Hand-over note after Tuesday's visit to the glider hire firm.

They build 500 thin-winged survey gliders a year and rent them by the week to mapping crews. They want a digital position servo for flaps and ailerons that lies flat inside the wing: six per aircraft, so 3,000 a year.

The hirers are rough. Flaps get leaned on and hit the ground with the radio on, so a jammed surface must not damage the servo. With their shortest arm, 10 mm, the pushrod then puts 71 N on the output. When gears do wear, their own mechanic wants to change them at the bench without soldering. Dust and dry grass get into the wing bays.

Performance at 6 V:
- 0.71 N m stalled, and 462° per second unloaded
- no more than 8.6 W drawn at stall
- 1.6 kg held on a 15 mm arm for as long as a flight needs it
- 90° of travel each way from neutral
- free play at the output of 0.6° at most, because loose flaps flutter

It runs straight off the receiver, at 4.8 to 6 V, and takes ordinary servo pulses. Mass is 30 g at most, lead included.

What it must fit:
- The wing skins are 10.5 mm apart at the bay, and nothing may touch them.
- The frame has three 2.5 mm screws with 4.5 mm heads, driven in across the wing's thickness. Two are 36 mm apart; the third is 35 mm below, midway between them.
- The output axis stands upright at the upper pair, in the mid-plane, 8.5 mm to one side of the third screw.
- Their arms have the common 25-tooth, 5 mm servo spline and an M2.5 centre screw.
- The lead is at least 200 mm long, with the usual three-way receiver plug at 2.54 mm pitch.

They will pay up to 90 euros apiece. That is more than a hobby servo costs, but they compare it with the price of a grounded aircraft.

The designer's answer:

The skins leave 10.5 mm, so thickness rules everything. I set the case at 10 mm. The frame's screw heads leave 36 − 4.5 = 31.5 mm between them, so the case is 30 mm long.

Two load cases follow from the brief. At stall the output gives 0.71 N m while the rod pushes with 71 N at the spline. In flight, 1.6 kg on 15 mm is 0.24 N m, a third of stall.

**A motor as thick as its case**

An 8 mm motor would sit inside closed walls, but it has only 64% of the section of a 10 mm one. I take the 10 mm coreless motor, 17 mm long. Wound for 19,100 rpm and 4.3 mN m stalled, it would reach the speed asked only through gears without drag. So I take it wound for 22,000 rpm, with 4.95 mN m stalled, and the controller's current limit holds it to 4.3 mN m. Its 10.1 mm bore breaks through both broad faces, so I open it into 4 mm windows and cover each with a 0.1 mm label. A brushless motor would last longer, but it needs a three-phase driver and rotor sensing. The price decides for brushed, with a bridge of four transistors. The same goes for the sensor: a potentiometer, driven directly by the output shaft so that no gear play enters the reading.

The motor can't stand under the output, because the potentiometer is there and would block its shaft. It stands at the other end of the case, under a deck, with the gears above.

**Five stages in 30 mm**

The torque asks for 248:1: with 67% efficiency that gives 4.3 mN m × 248 × 0.67 = 0.71 N m. The speed then takes 77 × 248 = 19,100 of the motor's 22,000 rpm. Walls of 0.4 mm and 0.25 mm of air limit a wheel to 8.7 mm. At module 0.3 that is 28 teeth, and against an eight-tooth pinion it gives 3.5:1. Four such stages reach only 150:1, so I need five: 28:8 twice, 27:9 twice and 27:12. One module throughout keeps the tooling cheap.

With every stage on its own axis in a row, the axes alone would span 27.6 mm, and motor and output gear would bring that to about 37 mm. So I fold the train: four compound gears run on two fixed pins, alternating from one to the other, with at least 0.4 mm between wheels, of which end float can take 0.15 mm.

The output shaft has to pass the wheels on the nearer pin. At 5.4 mm centres, like the other stages, a neck with 0.15 mm of air could be only 1.8 mm thick, and bending at stall would put over 900 MPa in it. At 6.0 mm centres the neck is 3 mm and sees about 200 MPa. That is why the last pinion has twelve teeth.

Tooth load at stall, per millimetre of face, rises along the train: about 5, 10, 30, 40 and 57 N. The first two wheels can be 7075-T6, hard anodised. Aluminium teeth of this module would yield in the third and fourth, so those wheels, all four pinions on the pins and the output gear are case-hardened 16MnCr5. The motor pinion is brass.

A hob can't cut a pinion with a larger wheel 0.4 mm away, so each compound gear is two pieces. The pinion's blank is turned slimmer at one end and hobbed right through, which leaves stub teeth there. Their tips centre the wheel, and small keys in the wheel's hole stand between them and carry the torque. The pair is pressed together with retaining compound.

**Holding the output**

The output gear, journals and spline are one piece of 16MnCr5. The tooth force is 0.71 N m / 3.81 mm (base radius) = 187 N, of which the upper bearing takes 8.7/12, or 135 N. The rod's 71 N, overhung at the spline, adds about 90 N in the worst direction, so the bearing sees some 225 N.

The largest ball bearing that passes over the spline and fits the case is 5 x 9 x 3, with 0.5 mm of wall beside it. Its static rating is 169 N. A plain bush would carry 225 N at 15 MPa, but it would wear into play. So a second ball bearing must sit on top of the first: 2 × 169 = 338 N if they share evenly. The two must be matched for clearance and the split worked out, as neither may take more than 169 / 225 = 75%. The second one adds 3 mm of height, some mass and more load on the lower bearing, which has to be sized anew. A 2.5 x 6 x 1.8 bearing in the deck holds the lower end.

The controller stops the travel at 90°. If it fails, a 1.5 mm coiled pin in the output gear meets the end of a track in the case at 95°. The potentiometer's 220° covers that.

**Play**

The last mesh has 0.012 mm of backlash, which is 0.012 / 4.15 = 0.17° at the output. Pins, journals and the earlier meshes bring my estimate to 0.47°, without the ball bearings' own clearance. If every tolerance fell at its loose end it could reach 0.8°. So gears are matched by size, the pins are graded in steps of 0.002 mm to suit the finished bores, and the play of each servo is checked.

**The case**

Steel would put the case pieces alone, about 12 g in aluminium, at 36 g. Even glass-filled, moulded plastic has around a seventh of aluminium's stiffness, and walls this thin would let the gear centres spread. At 3,000 a year I mill 6061-T6 from bar rather than pay for casting dies, since the seats need milling anyway.

There are three pieces. The middle one carries motor, pins, lower bearing and potentiometer. The top one holds the upper bearing, the pins' upper ends and two mounting lugs. The bottom one holds the board and the third lug. Four M1.4 x 20 screws run through from the top and take 4 mm of thread in the bottom case.

**Board and lead**

The board lies across the bottom of the case, under the motor, whose two terminals are soldered straight into it. Three short wires join it to the potentiometer. A shunt of 0.02 ohm with an amplifier reads what the bridge draws from the supply, so that the controller can limit it. Film lines the wall round the board's lead end, a rubber pad covers most of the floor below it, and a bed of silicone holds its free end and the lead's joints. The lead leaves through a rubber grommet bonded to it, which takes a pull. No wire crosses a moving joint.

**Assembly and service**

Pins go into the middle case first. The motor, with its pinion already bonded on, goes in from below, then the lower bearing and the potentiometer that backs it. Board, lead and bottom case follow. The gears stack from the motor end, the output shaft drops in until its slot takes the potentiometer's blade, and the top case closes the lot. Its pin holes are a push fit, so after four screws it lifts off with its bearing, and all gears but the motor pinion come out with nothing unsoldered.

**Check against the brief**

- Stall torque 0.71 N m: to be tested. The calculation just reaches it, with an estimated 67% efficiency and before the bridge's loss. That loss puts it just short: 0.71 N m needs 4.27 mN m, which takes 1.64² × 3.16 ohm = 8.5 W in the winding, and shunt and bridge leave less than that of the 8.52 W. If the test confirms this, it needs a motor with more torque per watt, or a higher ratio if the speed test leaves room for one.
- Speed 462°/s: to be tested. The motor's free speed gives 22,000 / 248 = 88.7 rpm, or 532°/s, so the gears' drag may take 13% of it. That is 0.65 mN m at the motor, nearly half of the 1.4 mN m that the gears lose at stall, under full tooth load. For the same torque the faster winding takes more current but less voltage, so with the bridge chopping the supply it draws no more at stall.
- Stall power of 8.6 W: to be tested, as there is hardly any margin. On the full 6 V the stalled motor would take 1.9 A, or 11.4 W. The controller holds its draw from the supply to 1.42 A, and each servo's sensor is set against a meter. With about 10 mA for the board that makes 6 V × 1.43 A = 8.58 W. The losses of bridge and shunt come out of the motor's 8.52 W, so the same test must show whether 0.71 N m is left.
- Supply of 4.8 to 6 V and servo pulses: provided for on the board; to be tested.
- 1.6 kg on 15 mm: to be tested. At the limit the stalled motor itself carries 1.65 A, and a third of that puts about 1 W of heat in the winding (0.55² × 3.2 ohm).
- Jam with a 10 mm arm: missed at the upper bearing, which sees 1.3 times its static rating. Repeated stalls may dent its races. The lower bearing is at its limit too, with about 73 N against 74. There is no slip clutch, so knocks go through the teeth. Dropping a flap must show whether they hold; if not, a slip clutch has to go in. The motor can't take 8.6 W for long either, so after a short stall the controller cuts the motor's own current to a third, as for the steady load; at standstill that is a ninth of the draw from the supply, or 0.16 A. That program is still to be written, and its time to be set by test.
- Travel: met, 90° each way, with the stop at 95°. The stop is for a failed controller only, which may not limit the current either: driven into it with 0.82 N m, the lower bearing would see about 185 N, 2.5 times its static rating. The new lower bearing must be sized for that too.
- Play of 0.6°: to be tested on each servo; estimate 0.47° plus bearing clearance, which must still be worked out and its class written into the order.
- Mass of 30 g: about 26 g by estimate, plus 1 to 2 g for the lead's wires; to be weighed. The second bearing, with 3 mm of shaft and a collar of case round it, adds about 1 g.
- Thickness: met, 10.2 mm over both labels.
- Screw pattern and output position: met, with holes of 3 mm, two 36 mm apart and the third 35 mm below, and the output 8.5 mm to one side of it.
- Spline and M2.5 thread: met as drawn, with 25 teeth at 4.95 mm over the crests and 4 mm of thread. The fit is to be tried with one of their arms.
- Lead: met, 220 mm with the three-way plug.
- Dust: to be tested. Labels, grommet and a shielded upper bearing keep it out, but the seams have no gasket; if dust gets in, they need one. Nothing seals against water.
- Gear change without soldering: met for all gears but the motor pinion, where it is missed. That one is bonded to the motor's shaft, and a new motor must be soldered to the board. Two sprung sockets on the board must replace that solder, so that motor and pinion change as one; their height and longer potentiometer wires have to be worked out. Each motor change also takes two new labels, as the old ones are stuck across the lower seam. The brass pinion and the two aluminium wheels are likely to wear first. Spare gears must be matched to the pins already fitted, or the play grows.
- 90 euros: not costed; prices for all parts at 3,000 a year must be in before release. The brushed motor, the potentiometer, the single module and the lack of casting dies serve it; matching the gears works against it.

**One bearing too few**

The model that follows has neither the second upper bearing, with the lower one sized to match, nor the motor's sockets yet. Both hold up its release. The current limit's program is needed for the first stall test, the stall time-out's before delivery.

design.py (build123d, millimetres) builds the pieces and their assembly, and ends with product, the parts list, where each made piece names the folder of its shop programs. Its other words: bodies: what moves as one, the first standing still; joins: how the copies of a body hold; joints: a tree, each at 0 in the pose drawn; flexible: thin and springy; couples: gears, screws, belts and cables; cables: drawn only; order: each copy with the way it comes from, and how far; show: about six seconds of the product at work; stands: false if it is held, hung or bolted down; mounted: what a wall, door or bench holds; in_place: wound, tied or threaded where it sits; yearly: how many are made in a year; spec: the ratings, loads, sizes and flows of such a product; drives: what moves each axis; tools: tool points with their payload; tolerances: datums, sizes and fits that matter, by piece. Part 1 of 2:

FILE: design.py
"""Thin digital wing servo: three-piece milled case, coreless motor, five spur stages, potentiometer feedback."""
from math import acos, asin, cos, degrees, pi, radians, sin, tan

from build123d import *


# Case
LENGTH, THICK, CORNER_R = 30, 10, 1
BOTTOM_H, MIDDLE_H, TOP_H = 18.2, 9.3, 8
EDGE = 0.2  # chamfer round the top and bottom faces
LEAD_IN = 0.2  # chamfer at seats and lips
LUG_T, LUG_R, LUG_ROOT_R, LUG_HOLE, LUG_CHAMFER = 2, 1, 0.5, 3, 0.15
SIDE_LUG, SIDE_HOLE_X, SIDE_HOLE_Z = 6, 18, 4.2
FOOT_LUG, FOOT_LUG_W, FOOT_HOLE_Z = 6, 10, -3.3
SCREW_X, SCREW_Y = 13.6, 3.6
RECESS_REACH, RECESS_R, RECESS_DEPTH = 1.6, 2, 1.3  # from the screw to its recess's sides, and the corner between these
SCREWS = [(sx * SCREW_X, sy * SCREW_Y) for sx in (-1, 1) for sy in (-1, 1)]
THREAD, THREAD_PITCH, CLEARANCE_HOLE = 1.4, 0.3, 1.5  # M1.4
CASE_SCREW_HEAD = (2.7, 1.2)
CASE_SCREW_L, TAP_DEPTH, TAP_DRILL_DEPTH = 20, 5, 6.2
SMALL_SCREW_HEAD, SMALL_SCREW_L = (2, 0.5), 3.5
LABEL_W, LABEL_H, LABEL_T, LABEL_R, LABEL_X, LABEL_Z = 11, 23, 0.1, 1, -6.6, 14.4  # height above the base

# Axes, all on the middle plane
OUTPUT_X = 8.5
PIN_B_X = OUTPUT_X - 6
PIN_A_X = PIN_B_X - 5.4
MOTOR_X = PIN_A_X - 5.4
TRAVEL, STOP_ANGLE = 90, 95  # each way from neutral

# Spur gears as (teeth, profile shift, tip diameter, thinning of each tooth); 28/8 x 28/8 x 27/9 x 27/9 x 27/12 = 248:1
MODULE, PRESSURE_ANGLE = 0.3, 20  # the first stages too have the finest hob's module
BACKLASH, CLOSE_BACKLASH, WHEEL_COAT = 0.01, 0.006, 0.025  # hard anodising thickens an aluminium tooth by WHEEL_COAT
FAST_PINION, FAST_WHEEL = (8, 0.5, 3.2, BACKLASH), (28, -0.5, 8.7, BACKLASH + WHEEL_COAT)
SLOW_PINION, SLOW_WHEEL = (9, 0.5, 3.5, CLOSE_BACKLASH), (27, -0.5, 8.4, BACKLASH)
FOURTH_PINION, OUTPUT_GEAR = (12, 0.5, 4.5, CLOSE_BACKLASH), (27, 0.045, 8.7, CLOSE_BACKLASH)  # these shifts close the mesh at centres of 6
FIRST_FACE, SECOND_FACE, THIRD_FACE, FOURTH_FACE, OUTPUT_FACE = 0.7, 1.1, 1, 2.1, 3
WHEEL_GAP, END_FLOAT, SHAFT_FLOAT = 0.4, 0.15, 0.1  # 0.25 is left between wheels when the two stacks float opposite ways
NOSE_H, TOP_NOSE_H, NOSE_WALL = 0.2, 0.1, 0.3  # thrust noses, slim enough to pass the tips of the wheel on the other pin
ROOT_ROUNDING = 0.2  # on the diameter
FAST_SEAT, SLOW_SEAT, FOURTH_SEAT = 2.5, 3, 4  # the wheels' broached holes
FAST_KEYS, SLOW_KEYS, KEY_H = 2, 3, 0.15  # keys that stand in those holes, between the pinion's stub teeth
STUB_GRIP, STUB_LEAD, STUB_LEAD_L = 0.01, 0.15, 0.25  # a pinion's stub teeth are so much larger across their tips, which centre the wheel; their lead-in
PIN_A_D, PIN_A_L, PIN_A_SEAT = 1.2, 10, 1
PIN_B_D, PIN_B_L, PIN_B_SEAT = 1.5, 14, 1.5
# Gears are matched by size over pins, and pins, graded by 0.002 to 0.008 either way, to the finished bores and upper seats; so the spline has under 0.5 degree of play
PIN_PLAY, PUSH_FIT, PRESS_FIT, PIN_CHAMFER = 0.005, 0.003, 0.01, 0.1
PIN_PRESS = 0.02  # a pin's lower seat grips every grade
SEAT_POSITION = 0.03  # tolerance zone of the seats of pins, bearings and motor
PIN_SEAT_BAND, STUB_BAND = 0.011, 0.013  # plus or minus, on the diameter
BORE_CLASS = "JS7"  # the bearings' seats and the wheels' holes, about their sizes as drawn
MOTOR_SHAFT_D, MOTOR_FLAT, BOND_GAP, MOTOR_PINION_L = 1, 0.4, 0.01, 2  # the flat from the axis; room for retaining compound, a side

# Heights above the lower seam
POT_Z, UNDER_DECK = 1.7, 2.3
LOW_DECK, MOTOR_DECK = UNDER_DECK + 1.3, UNDER_DECK + 2
HIGH_DECK = LOW_DECK + NOSE_H + FIRST_FACE + WHEEL_GAP
THIRD_Z = HIGH_DECK + SECOND_FACE + WHEEL_GAP
FOURTH_Z = THIRD_Z + THIRD_FACE + WHEEL_GAP
OUTPUT_GEAR_Z = LOW_CEILING = FOURTH_Z + NOSE_H + FOURTH_FACE + WHEEL_GAP
HIGH_CEILING = OUTPUT_GEAR_Z + OUTPUT_FACE + NOSE_H + SHAFT_FLOAT
PIN_A_Z, PIN_B_Z = LOW_DECK - PIN_A_SEAT, LOW_DECK - PIN_B_SEAT

# Rooms in the case
GEAR_ROOM_R, PINION_ROOM_R, MOTOR_ROOM_R = 4.6, 2.5, 3.9
LIP_H, LIP_PLAY = 0.8, 0.04
TOWER_X, TOWER_TOP, NECK_SLOT = OUTPUT_X - 2.5, OUTPUT_GEAR_Z - 0.15, 4
STOP_PIN_D, STOP_PIN_L, STOP_PIN_R, STOP_PIN_OUT, TRACK_W = 1.5, 4, 2.5, 1.5, 1.8
TRACK_FLOOR = OUTPUT_GEAR_Z - STOP_PIN_OUT - 0.2
TRACK_ANGLE = STOP_ANGLE - degrees(asin((TRACK_W - STOP_PIN_D) / 2 / STOP_PIN_R))
HOLLOW_D, ROOF = 7, 0.8  # lightening bore over the motor
POT_ROOM_R, BOARD_ROOM_R, FLOOR = 3.65, 4.3, 0.7
RAIL_X, RAIL_GAP = -2.5, 4.4  # where the lower lips begin, and the way between them for the lead
MOTOR_BORE, WINDOW_W, WINDOW_MARGIN = 10.1, 4, 0.2

# Bearings as (bore, outside, width, balls, shielded)
UPPER_BEARING = (5, 9, 3, 9, True)  # MR95ZZ, the largest that passes over the spline and fits the case: static rating 169 N; at stall 135 N from the teeth, up to 224 N with the horn
LOWER_BEARING = (2.5, 6, 1.8, 7, False)  # 682X
UPPER_SEAT, LOWER_SEAT = UPPER_BEARING[1] - PRESS_FIT, LOWER_BEARING[1] - PRESS_FIT  # N7
UPPER_JOURNAL, LOWER_JOURNAL = UPPER_BEARING[0] - PUSH_FIT, LOWER_BEARING[0] - PUSH_FIT  # h5
RELIEF_D, RELIEF_DEPTH = 7, 0.1  # the roof touches the outer ring only
LOWER_BEARING_Z = POT_Z + 0.7

# Output shaft
SPLINE_TEETH, SPLINE_D, SPLINE_ROOT, SPLINE_CREST = 25, 4.95, 4.5, 0.25  # 25-tooth 5 mm servo spline; the upper bearing passes over it
SPLINE_H, SPLINE_CHAMFER, SHAFT_HOLE = 3.5, 0.45, 5.3
RUN_OUT_D, RUN_OUT_W = 4.4, 0.5  # groove in which the serration ends
HORN_THREAD, HORN_PITCH, HORN_COUNTERSINK = 2.5, 0.45, 3  # M2.5
HORN_TAP_DEPTH, HORN_DRILL_DEPTH = 4, 5
NECK_D, HUB_D = 3, 5.8
SLOT_W, SLOT_DEPTH, SLOT_CHAMFER = 1.1, 1.3, 0.1  # takes the potentiometer's post
SHAFT_Z = LOWER_BEARING_Z - 0.5
SHAFT_L = MIDDLE_H + TOP_H + SPLINE_H - SHAFT_Z
NECK_FROM = LOWER_BEARING_Z + LOWER_BEARING[2] - SHAFT_Z
GEAR_FROM = OUTPUT_GEAR_Z - SHAFT_Z
HUB_FROM = GEAR_FROM + OUTPUT_FACE
JOURNAL_FROM = HUB_FROM + NOSE_H
SPLINE_FROM = SHAFT_L - SPLINE_H - 0.3

# Motor, potentiometer and board
MOTOR_D, MOTOR_L, MOTOR_NOSE_D, MOTOR_NOSE_H, MOTOR_CAP_H = 10, 17, 3.5, 1, 0.2
MOTOR_SCREW_Y, TERMINAL_Y, TERMINAL_D, TERMINAL_L = 2.85, 2.6, 0.6, 1.4
POT_D, POT_H, POT_EAR_L, POT_EAR_T, POT_SCREW_X, POT_SCREW_Y = 7.2, 2.2, 6.4, 1, -5.1, 2.2
POT_TAB_X, POT_TAB_R, POT_TAB_ROOM_R, POT_TAP_DEPTH, POT_DRILL_DEPTH = 4.7, 1.2, 1.3, 3.7, 4.3
POT_POST_D, POT_POST_DEPTH, POT_TAG_X, POT_TAG_PITCH, POT_TAG_L = 2.2, 1.9, -2.4, 1.6, 1.5
LEAF_T, LEAF_L, LEAF_LAND, LEAF_RELIEF, LEAF_PRELOAD = 0.25, 2.7, 0.5, 0.06, 0.03  # the post's two leaves, which bear on the slot by a land at their tips
MOTOR_SCREWS = [(MOTOR_X, side * MOTOR_SCREW_Y) for side in (-1, 1)]
POT_HOLES = [(POT_SCREW_X, -POT_SCREW_Y), (POT_SCREW_X, POT_SCREW_Y), (POT_TAB_X, 0)]
POT_SCREWS = [(OUTPUT_X + x, y) for x, y in POT_HOLES]
BOARD_W, BOARD_T = 8, 0.8
LEAD_PAD_X, LEAD_PAD_PITCH, LEAD_PAD_HOLE = 10.4, 1.9, 0.7
POT_PAD_X, POT_PAD_HOLE, TERMINAL_HOLE = 4.7, 0.5, 0.8
WRAP_T, WRAP_H, PAD_T, PAD_W = 0.1, 12, 0.5, 8.2
BED_X, BED_COVER = 9, 2  # where the silicone begins and the pad ends, and its depth over the board

# Grommet, lead and plug; sections as (across, high)
GROMMET_NECK, GROMMET_WALL = (2.6, 4.6), 1  # as fitted in its notch
GROMMET_SQUEEZE, WIRE_GRIP = 0.15, 0.1  # the neck is moulded so much larger a side, and its hole so much tighter than the lead
GROMMET_FLANGE, GROMMET_FLANGE_T = (3.8, 6), 1.2
GROMMET_ROOT, GROMMET_TIP, GROMMET_OUT = (3, 5), (2.6, 4.5), 3
RIB_W, RIB_H = 0.8, 0.2  # along the grommet's two narrow sides
KEEPER_W, KEEPER_T, KEEPER_R = 4, 1, 0.55  # inner flange and its pocket
WIRE_D, POT_WIRE_D = 1.1, 0.6
PLUG_L, PLUG_W, PLUG_T, PLUG_PITCH = 14, 7.8, 2.6, 2.54  # JR servo plug
COLLAR_L, COLLAR_W, COLLAR_T = 4.8, 8.6, 3.4
CONTACT_W, CONTACT_L, CONTACT_X = 1.5, 10.5, 2.5

# Heights above the floor
BASE_Z = FOOT_LUG
LOW_SEAM = BASE_Z + BOTTOM_H
HIGH_SEAM = LOW_SEAM + MIDDLE_H
GROMMET_Z = LOW_SEAM - GROMMET_NECK[1] / 2
BOARD_TOP = LOW_SEAM + UNDER_DECK - MOTOR_L - MOTOR_CAP_H
WINDOW_Z = BOTTOM_H + UNDER_DECK - MOTOR_L - WINDOW_MARGIN  # above the base

UP = (Align.CENTER, Align.CENTER, Align.MIN)
DOWN = (Align.CENTER, Align.CENTER, Align.MAX)


def root_d(gear):
    teeth, shift, *_ = gear
    return MODULE * (teeth - 2.5 + 2 * shift)


def polar(radius, angle):
    return radius * cos(angle), radius * sin(angle)


def flank(gear, outer_d):
    """One involute flank from root to tip, as (radius, angle from the tooth's middle)."""
    teeth, shift, _, thinning = gear
    inner_d = root_d(gear) + ROOT_ROUNDING
    alpha = radians(PRESSURE_ANGLE)
    base = MODULE * teeth / 2 * cos(alpha)
    half = (pi / 2 + 2 * shift * tan(alpha) - thinning / MODULE) / teeth + tan(alpha) - alpha
    radii = [inner_d / 2 + (outer_d - inner_d) / 2 * k / 4 for k in range(5)]
    rolls = [acos(min(base / r, 1)) for r in radii]
    return [(r, half - tan(roll) + roll) for r, roll in zip(radii, rolls)]


def teeth_sketch(gear, outer_d=None):
    """Section of a spur gear with rounded roots and one tooth on +X."""
    teeth, _, tip, _ = gear
    points = flank(gear, outer_d or tip)
    (inner, at_root), (outer, at_tip) = points[0], points[-1]
    pitch = 2 * pi / teeth
    with BuildSketch() as section:
        with BuildLine():
            for middle in (k * pitch for k in range(teeth)):
                Spline([polar(r, middle - half) for r, half in points])
                ThreePointArc(polar(outer, middle - at_tip), polar(outer, middle), polar(outer, middle + at_tip))
                Spline([polar(r, middle + half) for r, half in reversed(points)])
                ThreePointArc(polar(inner, middle + at_root), polar(root_d(gear) / 2, middle + pitch / 2), polar(inner, middle + pitch - at_root))
        make_face()
    return section.sketch


def spline_outline(grow=0):
    """Corners of the serration: flat crests between V grooves."""
    pitch, half = 2 * pi / SPLINE_TEETH, SPLINE_CREST / SPLINE_D
    tooth = [(SPLINE_D, -half), (SPLINE_D, half), (SPLINE_ROOT, pitch / 2)]
    return [polar(d / 2 + grow, k * pitch + angle) for k in range(SPLINE_TEETH) for d, angle in tooth]


def slot_sketch(from_x, to_x, radius, z):
    """A round-ended room between two of the axes, at height z."""
    with BuildSketch(Plane.XY.offset(z)) as room:
        with Locations(((from_x + to_x) / 2, 0)):
            SlotCenterToCenter(to_x - from_x, 2 * radius)
    return room.sketch


def make_bottom_case():
    with BuildPart() as case:
        with BuildSketch():
            RectangleRounded(LENGTH, THICK, CORNER_R)
        extrude(amount=BOTTOM_H)
        chamfer(case.edges().group_by(Axis.Z)[0], EDGE)
        with BuildSketch(Plane.XZ) as lug:
            Rectangle(FOOT_LUG_W, FOOT_LUG, align=(Align.CENTER, Align.MAX))
            fillet(lug.vertices().group_by(Axis.Y)[0], LUG_R)
        extrude(amount=LUG_T / 2, both=True)
        with Locations(*[Plane((0, side * LUG_T / 2, FOOT_HOLE_Z), z_dir=(0, side, 0)) for side in (-1, 1)]):
            CounterSinkHole(LUG_HOLE / 2, LUG_HOLE / 2 + LUG_CHAMFER, LUG_T, 90)
        # Room for board and wires
        extrude(slot_sketch(MOTOR_X, OUTPUT_X, BOARD_ROOM_R, FLOOR), amount=BOTTOM_H, mode=Mode.SUBTRACT)
        # The motor is as thick as the case: its bore opens into a window under each label
        with Locations((MOTOR_X, 0, WINDOW_Z)):
            Cylinder(MOTOR_BORE / 2, BOTTOM_H, align=UP, mode=Mode.SUBTRACT)
            Box(WINDOW_W, THICK, BOTTOM_H, align=UP, mode=Mode.SUBTRACT)
        # Notch and pocket for the grommet
        with BuildSketch(Plane.XY.offset(BOTTOM_H)):
            with Locations((LENGTH / 2 - GROMMET_WALL, 0)):
                RectangleRounded(3 * KEEPER_T, KEEPER_W, KEEPER_R, align=(Align.MAX, Align.CENTER))
                Rectangle(GROMMET_WALL, GROMMET_NECK[0], align=(Align.MIN, Align.CENTER))
        extrude(amount=-GROMMET_NECK[1], mode=Mode.SUBTRACT)
        with Locations(*[(x, y, BOTTOM_H) for x, y in SCREWS]):
            Hole(THREAD / 2, TAP_DEPTH)
            Hole((THREAD - THREAD_PITCH) / 2, TAP_DRILL_DEPTH)
    return case.part


def make_middle_case():
    with BuildPart() as case:
        with BuildSketch():
            RectangleRounded(LENGTH, THICK, CORNER_R)
        extrude(amount=MIDDLE_H)
        # A lip at the motor end and a tower round the output locate the top case
        for x, top, cut_x, keep in ((MOTOR_X, MIDDLE_H + LIP_H, MOTOR_X, Keep.BOTTOM), (OUTPUT_X, TOWER_TOP, TOWER_X, Keep.TOP)):
            with BuildPart() as lip:
                with Locations((x, 0, MIDDLE_H)):
                    Cylinder(GEAR_ROOM_R - LIP_PLAY, top - MIDDLE_H, align=UP)
                chamfer(lip.edges().sort_by(Axis.Z)[-1], LEAD_IN)
                split(bisect_by=Plane.YZ.offset(cut_x), keep=keep)
        # Two rails locate the bottom case
        with BuildPart() as rails:
            extrude(slot_sketch(MOTOR_X, OUTPUT_X, BOARD_ROOM_R - LIP_PLAY, 0), amount=-LIP_H)
            chamfer(rails.edges().group_by(Axis.Z)[0], LEAD_IN)
            split(bisect_by=Plane.YZ.offset(RAIL_X))
            Box(LENGTH, RAIL_GAP, LIP_H, align=DOWN, mode=Mode.SUBTRACT)
        # Gear room, stepped down for the first wheel and the motor pinion
        extrude(slot_sketch(PIN_A_X, PIN_B_X, GEAR_ROOM_R, HIGH_DECK), amount=MIDDLE_H, mode=Mode.SUBTRACT)
        extrude(slot_sketch(MOTOR_X, PIN_A_X, MOTOR_ROOM_R, MOTOR_DECK), amount=MIDDLE_H, mode=Mode.SUBTRACT)
        # The step ends on pin B's axis and only cradles the pin; both seats lie in solid metal under the first wheel's floor
        extrude(slot_sketch(PIN_A_X, PIN_B_X - GEAR_ROOM_R, GEAR_ROOM_R, LOW_DECK), amount=MIDDLE_H, mode=Mode.SUBTRACT)
        for x, deck, pin, floor in ((PIN_A_X, LOW_DECK, PIN_A_D, PIN_A_Z), (PIN_B_X, HIGH_DECK, PIN_B_D, PIN_B_Z)):
            with Locations((x, 0, deck)):
                CounterSinkHole((pin - PIN_PRESS) / 2, pin / 2 + PIN_CHAMFER, deck - floor, 90)
        # Way for the output shaft, and the track whose ends stop its pin
        extrude(slot_sketch(PIN_B_X, OUTPUT_X, NECK_SLOT / 2, HIGH_DECK), amount=MIDDLE_H, mode=Mode.SUBTRACT)
        with BuildSketch(Plane((OUTPUT_X, 0, TRACK_FLOOR))):
            with BuildLine():
                sweep_of_pin = CenterArc((0, 0), STOP_PIN_R, -TRACK_ANGLE, 2 * TRACK_ANGLE)
                Polyline(sweep_of_pin @ 1, (0, 0), sweep_of_pin @ 0)
            make_face()
            offset(amount=TRACK_W / 2)
        extrude(amount=TOWER_TOP, mode=Mode.SUBTRACT)
        # From below: motor bore with its windows, room for the potentiometer, seat of the lower bearing
        with Locations((MOTOR_X, 0, UNDER_DECK)):
            Cylinder(MOTOR_BORE / 2, MIDDLE_H, align=DOWN, mode=Mode.SUBTRACT)
            Box(WINDOW_W, THICK, MIDDLE_H, align=DOWN, mode=Mode.SUBTRACT)
        extrude(slot_sketch(MOTOR_X, OUTPUT_X, POT_ROOM_R, POT_Z), amount=-MIDDLE_H, mode=Mode.SUBTRACT)
        extrude(slot_sketch(OUTPUT_X, OUTPUT_X + POT_TAB_X, POT_TAB_ROOM_R, POT_Z), amount=-MIDDLE_H, mode=Mode.SUBTRACT)
        with Locations(Plane((OUTPUT_X, 0, POT_Z), z_dir=(0, 0, -1))):
            CounterSinkHole(LOWER_SEAT / 2, LOWER_SEAT / 2 + LEAD_IN, SHAFT_Z + NECK_FROM - POT_Z, 90)
        with Locations((OUTPUT_X, 0)):
            Hole(NECK_SLOT / 2)
        with Locations((MOTOR_X, 0)):
            Hole(MOTOR_NOSE_D / 2)
        with Locations(*SCREWS, *MOTOR_SCREWS):
            Hole(CLEARANCE_HOLE / 2)
        with Locations(*[Plane((x, y, POT_Z), z_dir=(0, 0, -1)) for x, y in POT_SCREWS]):
            Cylinder(THREAD / 2, POT_TAP_DEPTH, align=DOWN, mode=Mode.SUBTRACT)
            Cylinder((THREAD - THREAD_PITCH) / 2, POT_DRILL_DEPTH, align=DOWN, mode=Mode.SUBTRACT)
    return case.part


def make_top_case():
    low_ceiling, high_ceiling = LOW_CEILING - MIDDLE_H, HIGH_CEILING - MIDDLE_H
    span = LENGTH + 2 * SIDE_LUG
    with BuildPart() as case:
        with BuildSketch() as plan:
            RectangleRounded(LENGTH, THICK, CORNER_R)
            Rectangle(span, LUG_T)
            fillet([v for v in plan.vertices() if abs(abs(v.X) - LENGTH / 2) + abs(abs(v.Y) - LUG_T / 2) < 0.01], LUG_ROOT_R)
        extrude(amount=TOP_H)
        # Open corner recesses for the screw heads
        with BuildSketch(Plane.XY.offset(TOP_H)):
            with Locations(*[(x + RECESS_REACH * x / SCREW_X, y + RECESS_REACH * y / SCREW_Y) for x, y in SCREWS]):
                RectangleRounded(4 * RECESS_REACH, 4 * RECESS_REACH, RECESS_R)
        extrude(amount=-RECESS_DEPTH, mode=Mode.SUBTRACT)
        chamfer(case.faces().sort_by(Axis.Z)[-1].edges(), EDGE)
        # Rounded lug corners and mounting holes
        with BuildSketch(Plane.XZ):
            RectangleRounded(span, TOP_H, LUG_R, align=(Align.CENTER, Align.MIN))
        extrude(amount=THICK, both=True, mode=Mode.INTERSECT)
        with Locations(*[Plane((end * SIDE_HOLE_X, side * LUG_T / 2, SIDE_HOLE_Z), z_dir=(0, side, 0)) for end in (-1, 1) for side in (-1, 1)]):
            CounterSinkHole(LUG_HOLE / 2, LUG_HOLE / 2 + LUG_CHAMFER, LUG_T, 90)
        # Gear room, deeper over the last pinion and the output gear
        extrude(slot_sketch(MOTOR_X, OUTPUT_X, GEAR_ROOM_R, 0), amount=low_ceiling, mode=Mode.SUBTRACT)
        extrude(slot_sketch(PIN_B_X, OUTPUT_X, PINION_ROOM_R, 0), amount=high_ceiling, mode=Mode.SUBTRACT)
        with Locations((OUTPUT_X, 0)):
            Cylinder(GEAR_ROOM_R, high_ceiling, align=UP, mode=Mode.SUBTRACT)
        with Locations((MOTOR_X, 0)):
            Cylinder(HOLLOW_D / 2, TOP_H - ROOF, align=UP, mode=Mode.SUBTRACT)
        # Bearing seat and pin holes
        with Locations(Plane((OUTPUT_X, 0, high_ceiling), z_dir=(0, 0, -1))):
            CounterSinkHole(UPPER_SEAT / 2, UPPER_SEAT / 2 + PIN_CHAMFER, UPPER_BEARING[2], 90)
            Hole(RELIEF_D / 2, UPPER_BEARING[2] + RELIEF_DEPTH)
            Hole(SHAFT_HOLE / 2)
        for x, ceiling, pin, pin_top in ((PIN_A_X, LOW_CEILING, PIN_A_D, PIN_A_Z + PIN_A_L), (PIN_B_X, HIGH_CEILING, PIN_B_D, PIN_B_Z + PIN_B_L)):
            with Locations(Plane((x, 0, ceiling - MIDDLE_H), z_dir=(0, 0, -1))):
                CounterSinkHole((pin + PUSH_FIT) / 2, pin / 2 + PIN_CHAMFER, pin_top + END_FLOAT - ceiling, 90)
        with Locations(*SCREWS):
            Hole(CLEARANCE_HOLE / 2)
    return case.part


def key_outlines(pinion, keys):
    """Corners of the pinion's tooth gaps that take its wheel's keys."""
    side = [(r, pi / pinion[0] - half) for r, half in flank(pinion, pinion[2])]
    gap = [*((r, -angle) for r, angle in side), *reversed(side)]
    return [[polar(r, pi / pinion[0] + 2 * pi * k / keys + angle) for r, angle in gap] for k in range(keys)]


def make_wheel(gear, face, seat, pinion, keys):
    """A wheel whose chamfered hole is centred on the tips of its pinion's stub teeth, and driven by keys between them."""
    with BuildPart() as wheel:
        extrude(teeth_sketch(gear), amount=face)
        with Locations((0, 0, face)):
            CounterSinkHole(seat / 2 - KEY_H, seat / 2 + PIN_CHAMFER, face, 90)
        with BuildSketch():
            Circle(seat / 2)
            for key in key_outlines(pinion, keys):
                Polygon(*key, align=None, mode=Mode.SUBTRACT)
        extrude(amount=face, mode=Mode.SUBTRACT)
    return wheel.part


def pinion_profile(gear, length, face, seat, top_nose, pin):
    """Turned outline of a pinion as (radius, height): thrust nose, lead-in, stub teeth for the wheel, full teeth."""
    nose, stub, tip, shoulder = pin / 2 + NOSE_WALL, (seat + STUB_GRIP) / 2, gear[2] / 2, NOSE_H + face
    top = [(nose, length - top_nose), (nose, length)] if top_nose else []
    return [(nose, 0), (nose, NOSE_H), (stub - STUB_LEAD, NOSE_H), (stub, NOSE_H + STUB_LEAD_L), (stub, shoulder), (tip, shoulder), (tip, length - top_nose), *top]


def make_pinion(gear, length, face, seat, top_nose, pin):
    """A pinion that carries a wheel of this face and seat, and runs greased on a fixed pin."""
    with BuildPart() as pinion:
        with BuildSketch(Plane.XZ):
            Polygon((0, 0), *pinion_profile(gear, length, face, seat, top_nose, pin), (0, length), align=None)
        revolve(axis=Axis.Z)
        extrude(teeth_sketch(gear, outer_d=gear[2] + 0.02), amount=length, mode=Mode.INTERSECT)
        with Locations(Plane.YX):
            CounterSinkHole((pin + PIN_PLAY) / 2, pin / 2 + PIN_CHAMFER, length, 90)
    return pinion.part


# Wheels as (gear, face, seat, gear of the pinion in it, keys); pinions as (gear, length, face and seat of the wheel that it carries, top nose, pin)
WHEEL_1, WHEEL_2 = (FAST_WHEEL, FIRST_FACE, FAST_SEAT, FAST_PINION, FAST_KEYS), (FAST_WHEEL, SECOND_FACE, SLOW_SEAT, SLOW_PINION, SLOW_KEYS)
WHEEL_3, WHEEL_4 = (SLOW_WHEEL, THIRD_FACE, SLOW_SEAT, SLOW_PINION, SLOW_KEYS), (SLOW_WHEEL, FOURTH_FACE, FOURTH_SEAT, FOURTH_PINION, SLOW_KEYS)
PINION_1 = (FAST_PINION, THIRD_Z - LOW_DECK, *WHEEL_1[1:3], 0, PIN_A_D)
PINION_2 = (SLOW_PINION, FOURTH_Z - HIGH_DECK, *WHEEL_2[1:3], 0, PIN_B_D)
PINION_3 = (SLOW_PINION, LOW_CEILING - END_FLOAT - THIRD_Z, *WHEEL_3[1:3], TOP_NOSE_H, PIN_A_D)
PINION_4 = (FOURTH_PINION, HIGH_CEILING - END_FLOAT - FOURTH_Z, *WHEEL_4[1:3], TOP_NOSE_H, PIN_B_D)


def make_first_pinion():
    return make_pinion(*PINION_1)


def make_second_pinion():
    return make_pinion(*PINION_2)


def make_third_pinion():
    return make_pinion(*PINION_3)


def make_fourth_pinion():
    return make_pinion(*PINION_4)


def make_first_wheel():
    return make_wheel(*WHEEL_1)


def make_second_wheel():
    return make_wheel(*WHEEL_2)


def make_third_wheel():
    return make_wheel(*WHEEL_3)


def make_fourth_wheel():
    return make_wheel(*WHEEL_4)


def make_motor_pinion():
    """Slides on up to the end of the shaft's flat, which drives it, and is bonded there, so that nothing presses on the motor."""
    with BuildPart() as pinion:
        extrude(teeth_sketch(FAST_PINION), amount=MOTOR_PINION_L)
        with BuildSketch():
            Circle(MOTOR_SHAFT_D / 2 + BOND_GAP)
            split(bisect_by=Plane.YZ.offset(MOTOR_FLAT + BOND_GAP), keep=Keep.BOTTOM)
        extrude(amount=MOTOR_PINION_L, mode=Mode.SUBTRACT)
        Cone(MOTOR_SHAFT_D / 2 + PIN_CHAMFER, 0, MOTOR_SHAFT_D / 2 + PIN_CHAMFER, align=UP, mode=Mode.SUBTRACT)
    return pinion.part


def shaft_profile():
    """Turned outline of the output as (radius, height): lower journal, neck, gear, hub, upper journal, run-out, spline."""
    lower, neck, gear, hub, upper, groove, spline = (d / 2 for d in (LOWER_JOURNAL, NECK_D, OUTPUT_GEAR[2], HUB_D, UPPER_JOURNAL, RUN_OUT_D, SPLINE_D))
    journal_end = SPLINE_FROM - RUN_OUT_W
    return [(lower - LEAD_IN, 0), (lower, LEAD_IN), (lower, NECK_FROM), (neck, NECK_FROM), (neck, GEAR_FROM),
            (gear, GEAR_FROM), (gear, HUB_FROM), (hub, HUB_FROM), (hub, JOURNAL_FROM), (upper, JOURNAL_FROM),
            (upper, journal_end), (groove, journal_end), (groove, SPLINE_FROM), (spline, SPLINE_FROM),
            (spline, SHAFT_L - SPLINE_CHAMFER), (spline - SPLINE_CHAMFER, SHAFT_L)]


def make_output_shaft():
    """Gear, journals and spline in one piece."""
    with BuildPart() as shaft:
        with BuildSketch(Plane.XZ):
            Polygon((0, 0), *shaft_profile(), (0, SHAFT_L), align=None)
        revolve(axis=Axis.Z)
        extrude(teeth_sketch(OUTPUT_GEAR, outer_d=OUTPUT_GEAR[2] + 0.02), amount=SHAFT_L, mode=Mode.INTERSECT)
        with BuildSketch(Plane.XY.offset(SPLINE_FROM)):
            Circle(SPLINE_D)
            Polygon(*spline_outline(0.01), align=None, mode=Mode.SUBTRACT)
        extrude(amount=SHAFT_L, mode=Mode.SUBTRACT)
        with Locations((0, 0, SHAFT_L)):
            CounterSinkHole(HORN_THREAD / 2, HORN_COUNTERSINK / 2, HORN_TAP_DEPTH, 90)
            Hole((HORN_THREAD - HORN_PITCH) / 2, HORN_DRILL_DEPTH)
        # Slot for the potentiometer's post, and hole for the stop pin
        with BuildSketch(Plane.YZ):
            Rectangle(SLOT_W, SLOT_DEPTH, align=(Align.CENTER, Align.MIN))
            Trapezoid(SLOT_W + 2 * SLOT_CHAMFER, 2 * SLOT_CHAMFER, 45, align=(Align.CENTER, Align.MIN))
        extrude(amount=NECK_D, both=True, mode=Mode.SUBTRACT)
        with Locations((STOP_PIN_R, 0, GEAR_FROM)):
            Cylinder(STOP_PIN_D / 2, STOP_PIN_L - STOP_PIN_OUT, align=UP, mode=Mode.SUBTRACT)
    return shaft.part


def make_grommet():
    with BuildPart() as grommet:
        with BuildSketch(Plane.YZ):
            RectangleRounded(*GROMMET_FLANGE, 0.8)
        extrude(amount=GROMMET_FLANGE_T)
        fillet(grommet.edges().group_by(Axis.X)[-1], 0.35)
        for x, section in ((GROMMET_FLANGE_T, GROMMET_ROOT), (GROMMET_OUT, GROMMET_TIP)):
            with BuildSketch(Plane.YZ.offset(x)):
                RectangleRounded(*section, 0.6)
        loft()
        fillet(grommet.edges().group_by(Axis.X)[-1], 0.3)
        # Rib over flange and nose
        with BuildSketch(Plane.XZ) as rib:
            flange, root, tip = (section[1] / 2 + RIB_H for section in (GROMMET_FLANGE, GROMMET_ROOT, GROMMET_TIP))
            half = [(0, flange), (GROMMET_FLANGE_T, flange), (GROMMET_FLANGE_T, root), (GROMMET_OUT, tip)]
            Polygon(*[(x, -z) for x, z in half], *half[::-1], align=None)
            fillet([v for v in rib.vertices() if v.X > 0.01 and abs(abs(v.Y) - root) > 0.01], 0.3)
        extrude(amount=RIB_W / 2, both=True)
        # Neck and inner flange
        with BuildSketch():
            Rectangle(GROMMET_WALL, GROMMET_NECK[0] + 2 * GROMMET_SQUEEZE, align=(Align.MAX, Align.CENTER))
            with Locations((-GROMMET_WALL, 0)):
                RectangleRounded(KEEPER_T, KEEPER_W - 0.2, 0.45, align=(Align.MAX, Align.CENTER))
        extrude(amount=GROMMET_NECK[1] / 2 + GROMMET_SQUEEZE, both=True)
        with BuildSketch(Plane.YZ):
            SlotOverall(3 * WIRE_D - WIRE_GRIP, WIRE_D - WIRE_GRIP, rotation=90)
        extrude(amount=GROMMET_OUT, both=True, mode=Mode.SUBTRACT)
    return grommet.part


def make_label():
    with BuildPart() as label:
        with BuildSketch():
            RectangleRounded(LABEL_W, LABEL_H, LABEL_R)
        extrude(amount=LABEL_T)
    return label.part


def make_board():
    with BuildPart() as board:
        extrude(slot_sketch(MOTOR_X, OUTPUT_X, BOARD_W / 2, 0), amount=BOARD_T)
        with Locations((MOTOR_X, 0)), GridLocations(0, 2 * TERMINAL_Y, 1, 2):
            Hole(TERMINAL_HOLE / 2)
        with Locations((POT_PAD_X, 0)), GridLocations(0, POT_TAG_PITCH, 1, 3):
            Hole(POT_PAD_HOLE / 2)
        with Locations((LEAD_PAD_X, 0)), GridLocations(0, LEAD_PAD_PITCH, 1, 3):
            Hole(LEAD_PAD_HOLE / 2)
    return board.part


def make_board_pad():
    with BuildPart() as pad:
        extrude(slot_sketch(MOTOR_X, BED_X - PAD_W / 2, PAD_W / 2, 0), amount=PAD_T)
    return pad.part


def make_insulating_wrap():
    """Film that lines the wall round the board and the wires."""
    with BuildPart() as wrap:
        extrude(slot_sketch(MOTOR_X, OUTPUT_X, BOARD_ROOM_R, 0), amount=WRAP_H)
        extrude(slot_sketch(MOTOR_X, OUTPUT_X, BOARD_ROOM_R - WRAP_T, 0), amount=WRAP_H, mode=Mode.SUBTRACT)
        split(bisect_by=Plane.YZ.offset(RAIL_X))
    return wrap.part


# Bought parts


def make_screw(thread, length, head):
    """Pan-head screw with a cross recess."""
    head_d, head_h = head
    with BuildPart() as screw:
        Cylinder(head_d / 2, head_h, align=UP)
        fillet(screw.edges().sort_by(Axis.Z)[-1], 0.4 * head_h)
        fillet(screw.edges().sort_by(Axis.Z)[0], 0.15 * head_h)
        Cylinder(thread / 2, length, align=DOWN)
        chamfer(screw.edges().sort_by(Axis.Z)[0], thread / 10)
        for plane in (Plane.XZ, Plane.YZ):
            with BuildSketch(plane):
                Polygon((-0.34 * head_d, head_h), (-0.1 * head_d, 0.15 * head_h), (0.1 * head_d, 0.15 * head_h), (0.34 * head_d, head_h), align=None)
            extrude(amount=0.075 * head_d, both=True, mode=Mode.SUBTRACT)
        with Locations((0, 0, head_h)):
            Cone(0.05 * head_d, 0.2 * head_d, 0.8 * head_h, align=DOWN, mode=Mode.SUBTRACT)
    return screw.part


def make_pin(diameter, length):
    with BuildPart() as pin:
        Cylinder(diameter / 2, length, align=UP)
        chamfer(pin.edges().filter_by(GeomType.CIRCLE), diameter / 10)
    return pin.part


def make_coiled_pin():
    with BuildPart() as pin:
        add(make_pin(STOP_PIN_D, STOP_PIN_L))
        Hole(STOP_PIN_D / 4)
    return pin.part


def make_inner_ring(bearing):
    bore, outside, width, *_ = bearing
    with BuildPart() as ring:
        Cylinder(bore / 2 + 0.15 * (outside - bore), width, align=UP)
        Hole(bore / 2)
        with Locations((0, 0, width / 2)):
            Torus((bore + outside) / 4, 0.145 * (outside - bore), mode=Mode.SUBTRACT)
    return ring.part


def make_outer_ring(bearing):
    bore, outside, width, balls, shielded = bearing
    with BuildPart() as ring:
        Cylinder(outside / 2, width, align=UP)
        chamfer(ring.edges().filter_by(GeomType.CIRCLE), 0.1)
        Hole(outside / 2 - 0.15 * (outside - bore))
        with Locations((0, 0, width / 2)), PolarLocations((bore + outside) / 4, balls, 10):
            Sphere(0.14 * (outside - bore), rotation=(0, 0, 90))
        if shielded:
            with BuildSketch(Plane.XY.offset(0.2), Plane.XY.offset(width - 0.2)):
                Circle(outside / 2 - 0.1 * (outside - bore))
                Circle(bore / 2 + 0.17 * (outside - bore), mode=Mode.SUBTRACT)
            extrude(amount=0.05, both=True)
    return ring.part


def make_motor():
    """Can with its front face on z = 0, two tapped holes there, and two terminals in the rear cap."""
    with BuildPart() as can:
        Cylinder(MOTOR_D / 2, MOTOR_L, align=DOWN)
        fillet(can.edges().filter_by(GeomType.CIRCLE), 0.3)
        Cylinder(MOTOR_NOSE_D / 2 - 0.01, MOTOR_NOSE_H, align=UP)
        chamfer(can.edges().sort_by(Axis.Z)[-1], LEAD_IN)
        with Locations((0, 0, -MOTOR_L)):
            Cylinder(BOARD_W / 2 - 0.5, MOTOR_CAP_H, align=DOWN)
            with GridLocations(0, 2 * TERMINAL_Y, 1, 2):
                Cylinder(TERMINAL_D / 2, TERMINAL_L, align=DOWN)
        with GridLocations(0, 2 * MOTOR_SCREW_Y, 1, 2):
            Hole(THREAD / 2, 2.2)
        with Locations((0, 0, MOTOR_NOSE_H)):
            Hole(MOTOR_SHAFT_D / 2 + 0.02, MOTOR_L)
    return can.part


def make_motor_shaft():
    top = LOW_DECK + MOTOR_PINION_L - UNDER_DECK
    with BuildPart() as shaft:
        with Locations((0, 0, top)):
            Cylinder(MOTOR_SHAFT_D / 2, MOTOR_L + 2, align=DOWN)
        chamfer(shaft.edges().sort_by(Axis.Z)[-1], 0.05)
        with Locations((MOTOR_FLAT, 0, top)):
            Box(MOTOR_SHAFT_D, MOTOR_SHAFT_D, MOTOR_PINION_L - PIN_CHAMFER, align=(Align.MIN, Align.CENTER, Align.MAX), mode=Mode.SUBTRACT)
    return shaft.part


def make_potentiometer():
    """Body with its mounting face on z = 0, a collar that backs the lower bearing, a fixing ear on each side and three tags."""
    collar_h = LOWER_BEARING_Z - POT_Z
    with BuildPart() as body:
        with BuildSketch() as ear:
            Rectangle(POT_EAR_L, POT_D - 0.2, align=(Align.MAX, Align.CENTER))
            fillet(ear.vertices().group_by(Axis.X)[0], 1)
        extrude(amount=-POT_EAR_T)
        extrude(slot_sketch(0, POT_TAB_X, POT_TAB_R, 0), amount=-POT_EAR_T)
        Cylinder(POT_D / 2, POT_H, align=DOWN)
        Cylinder(LOWER_BEARING[1] / 2 - 0.02, collar_h, align=UP)
        with Locations((0, 0, collar_h)):
            CounterBoreHole(POT_POST_D / 2 + 0.02, LOWER_BEARING[1] / 2 - 0.5, collar_h, collar_h + POT_POST_DEPTH)
        with Locations(*POT_HOLES):
            Hole(CLEARANCE_HOLE / 2)
        with Locations((POT_TAG_X, 0, -POT_H)), GridLocations(0, POT_TAG_PITCH, 1, 3):
            Box(0.3, 0.8, POT_TAG_L, align=DOWN)
    return body.part


def make_potentiometer_post():
    """The wiper's shaft, flattened and slit into two leaves; each presses on a side of the output shaft's slot with about 2 N."""
    tip, land = SHAFT_Z - POT_Z + SLOT_DEPTH - 0.1, SLOT_W / 2 + LEAF_PRELOAD
    root, outer = tip - LEAF_L, land - LEAF_RELIEF
    with BuildPart() as post:
        with BuildSketch(Plane.YZ):
            Polygon((outer - LEAF_T, root), (outer, root), (outer, tip - LEAF_LAND), (land, tip - LEAF_LAND), (land, tip - LEAD_IN),
                    (outer - LEAF_RELIEF, tip), (outer - LEAF_T, tip), align=None)
            mirror(about=Plane.YZ)
        extrude(amount=POT_POST_D / 2, both=True)
        Cylinder(POT_POST_D / 2, 2 * LEAF_L, mode=Mode.INTERSECT)
        with Locations((0, 0, root)):
            Cylinder(POT_POST_D / 2, POT_POST_DEPTH + root, align=DOWN)
    return post.part


def make_silicone_bed():
    """Silicone as it cures round the board's free end and the lead's three solder joints, bonded to floor and liner."""
    board_top = BOARD_TOP - BASE_Z - FLOOR
    with BuildPart() as bed:
        extrude(slot_sketch(MOTOR_X, OUTPUT_X, BOARD_ROOM_R - WRAP_T, 0), amount=board_top + BED_COVER)
        split(bisect_by=Plane.YZ.offset(BED_X))
        extrude(slot_sketch(MOTOR_X, OUTPUT_X, BOARD_W / 2, board_top), amount=-BOARD_T, mode=Mode.SUBTRACT)
        with Locations((LEAD_PAD_X, 0, board_top)), GridLocations(0, LEAD_PAD_PITCH, 1, 3):
            Cylinder(WIRE_D / 2, BED_COVER, align=UP, mode=Mode.SUBTRACT)
    return bed.part


def make_plug_housing():
    """Three-way servo plug, wires at x = 0, lying on its collar with the latches upward."""
    middle = COLLAR_T - PLUG_T / 2
    with BuildPart() as plug:
        with BuildSketch(Plane.YZ) as nose:
            with Locations((0, middle)):
                Rectangle(PLUG_W, PLUG_T)
            chamfer(nose.vertices().group_by(Axis.Y)[0], 0.5)  # keys the plug in its socket
        extrude(amount=PLUG_L)
        Box(COLLAR_L, COLLAR_W, COLLAR_T, align=(Align.MIN, Align.CENTER, Align.MIN))
        with Locations(*[(0, way * PLUG_PITCH, middle) for way in (-1, 0, 1)]):
            Box(CONTACT_X + CONTACT_L, CONTACT_W, CONTACT_W, align=(Align.MIN, Align.CENTER, Align.CENTER), mode=Mode.SUBTRACT)
            Box(PLUG_L, 1.1, 1.1, align=(Align.MIN, Align.CENTER, Align.CENTER), mode=Mode.SUBTRACT)
        # Window over the contacts, and slits that free the three latches
        with BuildSketch(Plane.XY.offset(COLLAR_T)):
            with Locations((9.2, 0)):
                Rectangle(1.6, PLUG_W - 0.8)
            with Locations((7.2, 0)), GridLocations(0, PLUG_PITCH - 0.3, 1, 4):
                Rectangle(2.6, 0.28)
        extrude(amount=-(PLUG_T - CONTACT_W) / 2 - 0.1, mode=Mode.SUBTRACT)
    return plug.part


def make_plug_contact():
    """Crimped socket for a 0.64 square pin."""
    with BuildPart() as contact:
        with BuildSketch(Plane.YZ):
            RectangleRounded(CONTACT_W, CONTACT_W, 0.2)
            Rectangle(0.7, 0.7, mode=Mode.SUBTRACT)
        extrude(amount=CONTACT_L)
    return contact.part


# The lead, 220 long, as it is coiled behind the servo: (degrees turned to the left, radius), or (0, length)
LEAD_ROUTE = [(0, 2), (180, 12), (0, 2), (180, 6.8), (180, 7.4), (180, 8), (180, 8.6), (180, 9.2), (180, 11), (60, 12)]
LEAD_DESCENT, LEAD_TWIST, LEAD_SPLIT = 75, 16, 5  # lengths over which it comes down to the floor, turns flat, and parts for the plug


def lead_stations():
    """Points along the lead as (place, direction, way from the middle wire to the top one)."""
    place, heading, run, plan = Vector(LENGTH / 2 + GROMMET_OUT, 0), 0, 0, []
    for turn, size in LEAD_ROUTE:
        for _ in range(turn // 30 or 1):
            step = radians(30) if turn else 0
            place += Vector(polar(2 * size * sin(step / 2) if turn else size, heading + step / 2))
            heading, run = heading + step, run + (size * step or size)
            plan.append((place, heading, run))
    drop, stations = GROMMET_Z - (COLLAR_T - PLUG_T / 2), []
    for place, heading, along in plan:
        phase, twist = pi * min(along / LEAD_DESCENT, 1), pi / 2 * max(1 - (run - along) / LEAD_TWIST, 0)
        way = Vector(cos(heading), sin(heading), -drop * pi / 2 / LEAD_DESCENT * sin(phase)).normalized()
        left = Vector(-sin(heading), cos(heading))
        stations.append((place + (0, 0, GROMMET_Z - drop * (1 - cos(phase)) / 2), way, way.cross(left) * cos(twist) + left * sin(twist)))
    return stations


LEAD = lead_stations()
PLUG_PLACE = Plane((0, 0, 0), x_dir=LEAD[-1][1], z_dir=(0, 0, 1)).shift_origin((LEAD[-1][0] + LEAD[-1][1] * LEAD_SPLIT).project_to_plane(Plane.XY))

def lead_wire(way, finish):
    """One wire from its hole in the board, through the grommet, to its contact; way is -1, 0 or 1 from the bottom wire up."""
    bend, inside_x, z = (4.2 + way) * WIRE_D, LENGTH / 2 - GROMMET_WALL - KEEPER_T, GROMMET_Z + way * WIRE_D
    points = [*[((LEAD_PAD_X, way * LEAD_PAD_PITCH, BOARD_TOP + rise), (0, 0, 1)) for rise in (0, BED_COVER)],
              ((inside_x - bend, 0, z - bend), (0, 0, 1)),
              ((inside_x - bend * cos(pi / 4), 0, z - bend + bend * sin(pi / 4)), (1, 0, 1)),
              ((inside_x, 0, z), (1, 0, 0)),
              ((LENGTH / 2 + GROMMET_OUT, 0, z), (1, 0, 0)),
              *[(place + across * way * WIRE_D, heading) for place, heading, across in LEAD],
              *[(PLUG_PLACE.from_local_coords((x, way * PLUG_PITCH, COLLAR_T - PLUG_T / 2)), PLUG_PLACE.x_dir) for x in (0, CONTACT_X)]]
    return {"d": WIRE_D, "finish": finish, "through": [["case", list(place), list(heading)] for place, heading in points]}


def potentiometer_wire(way, finish):
    y = way * POT_TAG_PITCH
    ends = [(POT_PAD_X, y, BOARD_TOP), (OUTPUT_X + POT_TAG_X, y, LOW_SEAM + POT_Z - POT_H - POT_TAG_L)]
    return {"d": POT_WIRE_D, "finish": finish, "through": [["case", list(place), [0, 0, 1]] for place in ends]}


def on_axis(x, height, turn=0):
    """A place on one of the axes, at a height above the lower seam."""
    return Location((x, 0, LOW_SEAM + height), (0, 0, turn))


# Each fast pinion is turned so that the tooth of the next wheel stands in its gap
HALF_TOOTH, FAST_RATIO = 180 / FAST_PINION[0], FAST_WHEEL[0] / FAST_PINION[0]
PHASE_1 = HALF_TOOTH
PHASE_MOTOR = HALF_TOOTH - FAST_RATIO * PHASE_1

if __name__ == "__main__":
    case_screw, small_screw = make_screw(THREAD, CASE_SCREW_L, CASE_SCREW_HEAD), make_screw(THREAD, SMALL_SCREW_L, SMALL_SCREW_HEAD)
    label, contact = make_label(), make_plug_contact()
    assembly = Compound(children=[
        Location((0, 0, LOW_SEAM)) * make_middle_case(),  # Middle case-1
        Location((0, 0, BASE_Z)) * make_bottom_case(),  # Bottom case-1
        Location((0, 0, HIGH_SEAM)) * make_top_case(),  # Top case-1
        *[Location((x, y, HIGH_SEAM + TOP_H - RECESS_DEPTH), (0, 0, 15)) * case_screw for x, y in SCREWS],  # Case screw
        on_axis(MOTOR_X, UNDER_DECK) * make_motor(),  # Motor-1
        on_axis(MOTOR_X, UNDER_DECK, PHASE_MOTOR) * make_motor_shaft(),  # Motor shaft-1
        on_axis(MOTOR_X, LOW_DECK, PHASE_MOTOR) * make_motor_pinion(),  # Motor pinion-1
        *[Location((x, y, LOW_SEAM + MOTOR_DECK)) * small_screw for x, y in MOTOR_SCREWS],  # Small screw
        *[Location((x, y, LOW_SEAM + POT_Z - POT_EAR_T), (180, 0, 0)) * small_screw for x, y in POT_SCREWS],  # Small screw
        on_axis(PIN_A_X, PIN_A_Z) * make_pin(PIN_A_D, PIN_A_L),  # Short gear pin-1
        on_axis(PIN_B_X, PIN_B_Z) * make_pin(PIN_B_D, PIN_B_L),  # Long gear pin-1
        on_axis(PIN_A_X, LOW_DECK, PHASE_1) * make_first_pinion(),  # First pinion-1
        on_axis(PIN_A_X, LOW_DECK + NOSE_H, PHASE_1) * make_first_wheel(),  # First wheel-1
        on_axis(PIN_B_X, HIGH_DECK) * make_second_pinion(),  # Second pinion-1
        on_axis(PIN_B_X, HIGH_DECK + NOSE_H) * make_second_wheel(),  # Second wheel-1
        on_axis(PIN_A_X, THIRD_Z) * make_third_pinion(),  # Third pinion-1
        on_axis(PIN_A_X, THIRD_Z + NOSE_H) * make_third_wheel(),  # Third wheel-1
        on_axis(PIN_B_X, FOURTH_Z) * make_fourth_pinion(),  # Fourth pinion-1
        on_axis(PIN_B_X, FOURTH_Z + NOSE_H) * make_fourth_wheel(),  # Fourth wheel-1
        on_axis(OUTPUT_X, SHAFT_Z) * make_output_shaft(),  # Output shaft-1
        on_axis(OUTPUT_X + STOP_PIN_R, OUTPUT_GEAR_Z - STOP_PIN_OUT) * make_coiled_pin(),  # Stop pin-1
        on_axis(OUTPUT_X, HIGH_CEILING) * make_inner_ring(UPPER_BEARING),  # Upper inner ring-1
        on_axis(OUTPUT_X, HIGH_CEILING) * make_outer_ring(UPPER_BEARING),  # Upper outer ring-1
        on_axis(OUTPUT_X, LOWER_BEARING_Z) * make_inner_ring(LOWER_BEARING),  # Lower inner ring-1
        on_axis(OUTPUT_X, LOWER_BEARING_Z) * make_outer_ring(LOWER_BEARING),  # Lower outer ring-1
        on_axis(OUTPUT_X, POT_Z) * make_potentiometer(),  # Potentiometer-1
        on_axis(OUTPUT_X, POT_Z) * make_potentiometer_post(),  # Potentiometer post-1
        Location((0, 0, BOARD_TOP - BOARD_T)) * make_board(),  # Board-1
        Location((0, 0, BASE_Z + FLOOR)) * make_board_pad(),  # Board pad-1
        Location((0, 0, BASE_Z + FLOOR)) * make_insulating_wrap(),  # Insulating wrap-1
        Location((0, 0, BASE_Z + FLOOR)) * make_silicone_bed(),  # Silicone bed-1
        Location((LENGTH / 2, 0, GROMMET_Z)) * make_grommet(),  # Grommet-1
        *[Location((LABEL_X, side * THICK / 2, BASE_Z + LABEL_Z), (-side * 90, 0, 0)) * label for side in (-1, 1)],  # Label
        PLUG_PLACE.location * make_plug_housing(),  # Plug housing-1
        *[PLUG_PLACE.location * Location((CONTACT_X, way * PLUG_PITCH, COLLAR_T - PLUG_T / 2)) * contact for way in (-1, 0, 1)],  # Plug contact
    ])


def thread(diameter, pitch, start, end, male=False):
    return {"male": male, "d": diameter, "pitch": pitch, "from": list(start), "to": list(end)}


def hinge(name, x):
    return {"name": name, "type": "hinge", "on": "case", "moves": name, "at": [x, 0, HIGH_SEAM], "axis": [0, 0, 1]}


def mesh(follows, drive, pinion, wheel, between):
    return {"follows": follows, "drive": drive, "ratio": -wheel[0] / pinion[0], "between": between}


def put(*copies, way=(0, 0, 1), travel=25):
    return {"put": list(copies), "from": list(way), "travel": travel}


def group(name, *steps):
    return {"group": name, "steps": list(steps)}


def close_seats(seam, floors, bearing_seat, *pilots):
    """Datums, size and position of the seats that set the gears' centres: pin A, pin B and the output's bearing, which begin at these floors, and any reamed pilot."""
    pin_a, pin_b, bearing = ([x, d / 2, z + PIN_A_SEAT / 2] for x, d, z in zip((PIN_A_X, PIN_B_X, OUTPUT_X), (PIN_A_D, PIN_B_D, bearing_seat), floors))
    band = [-PIN_SEAT_BAND, PIN_SEAT_BAND]
    seats = [(pin_a, band), (pin_b, band), (bearing, BORE_CLASS), *((at, "H7") for at in pilots)]
    return {"datums": [[0, (GEAR_ROOM_R + THICK / 2) / 2, seam], pin_b, pin_a], "features": [{"at": at, "size": size, "position": SEAT_POSITION} for at, size in seats]}


def close_hole(gear, face, seat, *_):
    """Size of the hole by which a wheel sits on its pinion."""
    return {"features": [{"at": [0, 0, face / 2], "d": seat, "size": BORE_CLASS}]}


def close_stubs(gear, length, face, seat, *_):
    """Size of a pinion across the tips of its stub teeth."""
    return {"features": [{"at": [(seat + STUB_GRIP) / 2, 0, NOSE_H + (STUB_LEAD_L + face) / 2], "size": [-STUB_BAND, STUB_BAND]}]}


BELOW = (0, 0, -1)
CASE_ALLOY, WHEEL_ALLOY, GEAR_STEEL = "aluminium 6061-T6", "aluminium 7075-T6", "case-hardening steel 16MnCr5"
MOTOR = "coreless DC motor 10 x 17, shaft 1 with flat, 6 V, 22000 rpm, 4.95 mN m and 1.9 A stalled"
POTENTIOMETER = "servo potentiometer 7 mm, 5k linear, 220 deg, three-hole flange, split blade"
UPPER, LOWER = "ball bearing MR95ZZ, 5 x 9 x 3, shielded", "ball bearing 682X, 2.5 x 6 x 1.8"
PLUG = "servo plug, JR type, 3 way, 2.54 pitch, 3 A"
STALL_TORQUE = 0.71  # N m at 6 V and the current limit: 4.3 mN m x 248 x 67%

product = {
    "name": "Thin digital wing servo, 30 x 10 x 35.5",
    "yearly": 3000,
    "pieces": {
        "Top case": {"folder": "top_case", "material": CASE_ALLOY, "finish": "aluminium"},
        "Middle case": {"folder": "middle_case", "material": CASE_ALLOY, "finish": "#a81c34 anodised",
                        "threads": [thread(THREAD, THREAD_PITCH, (x, y, POT_Z), (x, y, HIGH_DECK)) for x, y in POT_SCREWS]},
        "Bottom case": {"folder": "bottom_case", "material": CASE_ALLOY, "finish": "aluminium",
                        "threads": [thread(THREAD, THREAD_PITCH, (x, y, BOTTOM_H), (x, y, BOTTOM_H - TAP_DEPTH)) for x, y in SCREWS]},
        "Output shaft": {"folder": "output_shaft", "material": GEAR_STEEL, "finish": "nickel"},
        "First pinion": {"folder": "first_pinion", "material": GEAR_STEEL, "finish": "blackened steel"},
        "Second pinion": {"folder": "second_pinion", "material": GEAR_STEEL, "finish": "blackened steel"},
        "Third pinion": {"folder": "third_pinion", "material": GEAR_STEEL, "finish": "blackened steel"},
        "Fourth pinion": {"folder": "fourth_pinion", "material": GEAR_STEEL, "finish": "blackened steel"},
        "First wheel": {"folder": "first_wheel", "material": WHEEL_ALLOY, "finish": "aluminium"},
        "Second wheel": {"folder": "second_wheel", "material": WHEEL_ALLOY, "finish": "aluminium"},
        "Third wheel": {"folder": "third_wheel", "material": GEAR_STEEL, "finish": "blackened steel"},  # aluminium teeth of this module would yield at stall
        "Fourth wheel": {"folder": "fourth_wheel", "material": GEAR_STEEL, "finish": "blackened steel"},  # aluminium teeth of this module would yield at stall
        "Motor pinion": {"folder": "motor_pinion", "material": "brass C360", "finish": "brass"},
        "Board": {"folder": "board", "material": "FR4", "finish": "green plastic"},
        "Board pad": {"folder": "board_pad", "material": "rubber EPDM", "finish": "dark grey rubber"},
        "Insulating wrap": {"folder": "insulating_wrap", "material": "PET", "finish": "#d89a28 plastic", "flexible": True},
        "Grommet": {"folder": "grommet", "material": "rubber NBR", "finish": "black rubber"},
        "Label": {"folder": "label", "material": "PET", "finish": "#f04a28 plastic"},
        "Case screw": {"bought": "pan head screw M1.4 x 20, cross recess", "material": "steel", "finish": "nickel", "grams": 0.23,
                       "threads": [thread(THREAD, THREAD_PITCH, (0, 0, 8 - CASE_SCREW_L), (0, 0, -CASE_SCREW_L), True)]},
        "Small screw": {"bought": "pan head screw M1.4 x 3.5, cross recess, JCIS 10-70 type 1", "material": "steel", "finish": "nickel", "grams": 0.04,
                        "threads": [thread(THREAD, THREAD_PITCH, (0, 0, 0), (0, 0, -SMALL_SCREW_L), True)]},
        "Short gear pin": {"bought": "hardened and ground pin 1.2 x 10, 60 HRC, graded by 0.002", "material": "bearing steel", "finish": "steel", "grams": 0.09},
        "Long gear pin": {"bought": "hardened and ground pin 1.5 x 14, 60 HRC, graded by 0.002", "material": "bearing steel", "finish": "steel", "grams": 0.19},
        "Stop pin": {"bought": "coiled spring pin 1.5 x 4, heavy duty, ISO 8748", "material": "spring steel", "finish": "blackened steel", "grams": 0.04},
        "Upper inner ring": {"bought": UPPER, "material": "bearing steel", "finish": "steel", "grams": 0.2},
        "Upper outer ring": {"bought": UPPER, "material": "bearing steel", "finish": "steel", "grams": 0.38},
        "Lower inner ring": {"bought": LOWER, "material": "bearing steel", "finish": "steel", "grams": 0.06},
        "Lower outer ring": {"bought": LOWER, "material": "bearing steel", "finish": "steel", "grams": 0.14},
        "Motor": {"bought": MOTOR, "material": "steel, nickel plated", "finish": "nickel", "grams": 6.2,
                  "threads": [thread(THREAD, THREAD_PITCH, (0, y, 0), (0, y, -2.2)) for _, y in MOTOR_SCREWS]},
        "Motor shaft": {"bought": MOTOR, "material": "stainless steel", "finish": "steel", "grams": 0.12},
        "Potentiometer": {"bought": POTENTIOMETER, "material": "PBT-GF30", "finish": "black plastic", "grams": 0.35},
        "Potentiometer post": {"bought": POTENTIOMETER, "material": "brass", "finish": "brass", "grams": 0.04},
        "Silicone bed": {"bought": "neutral-cure RTV silicone for electronics, 0.1 ml", "material": "silicone", "finish": "white rubber", "grams": 0.1},
        "Plug housing": {"bought": PLUG, "material": "PA6", "finish": "black plastic", "grams": 0.3},
        "Plug contact": {"bought": PLUG, "material": "brass", "finish": "gold", "grams": 0.06},
    },
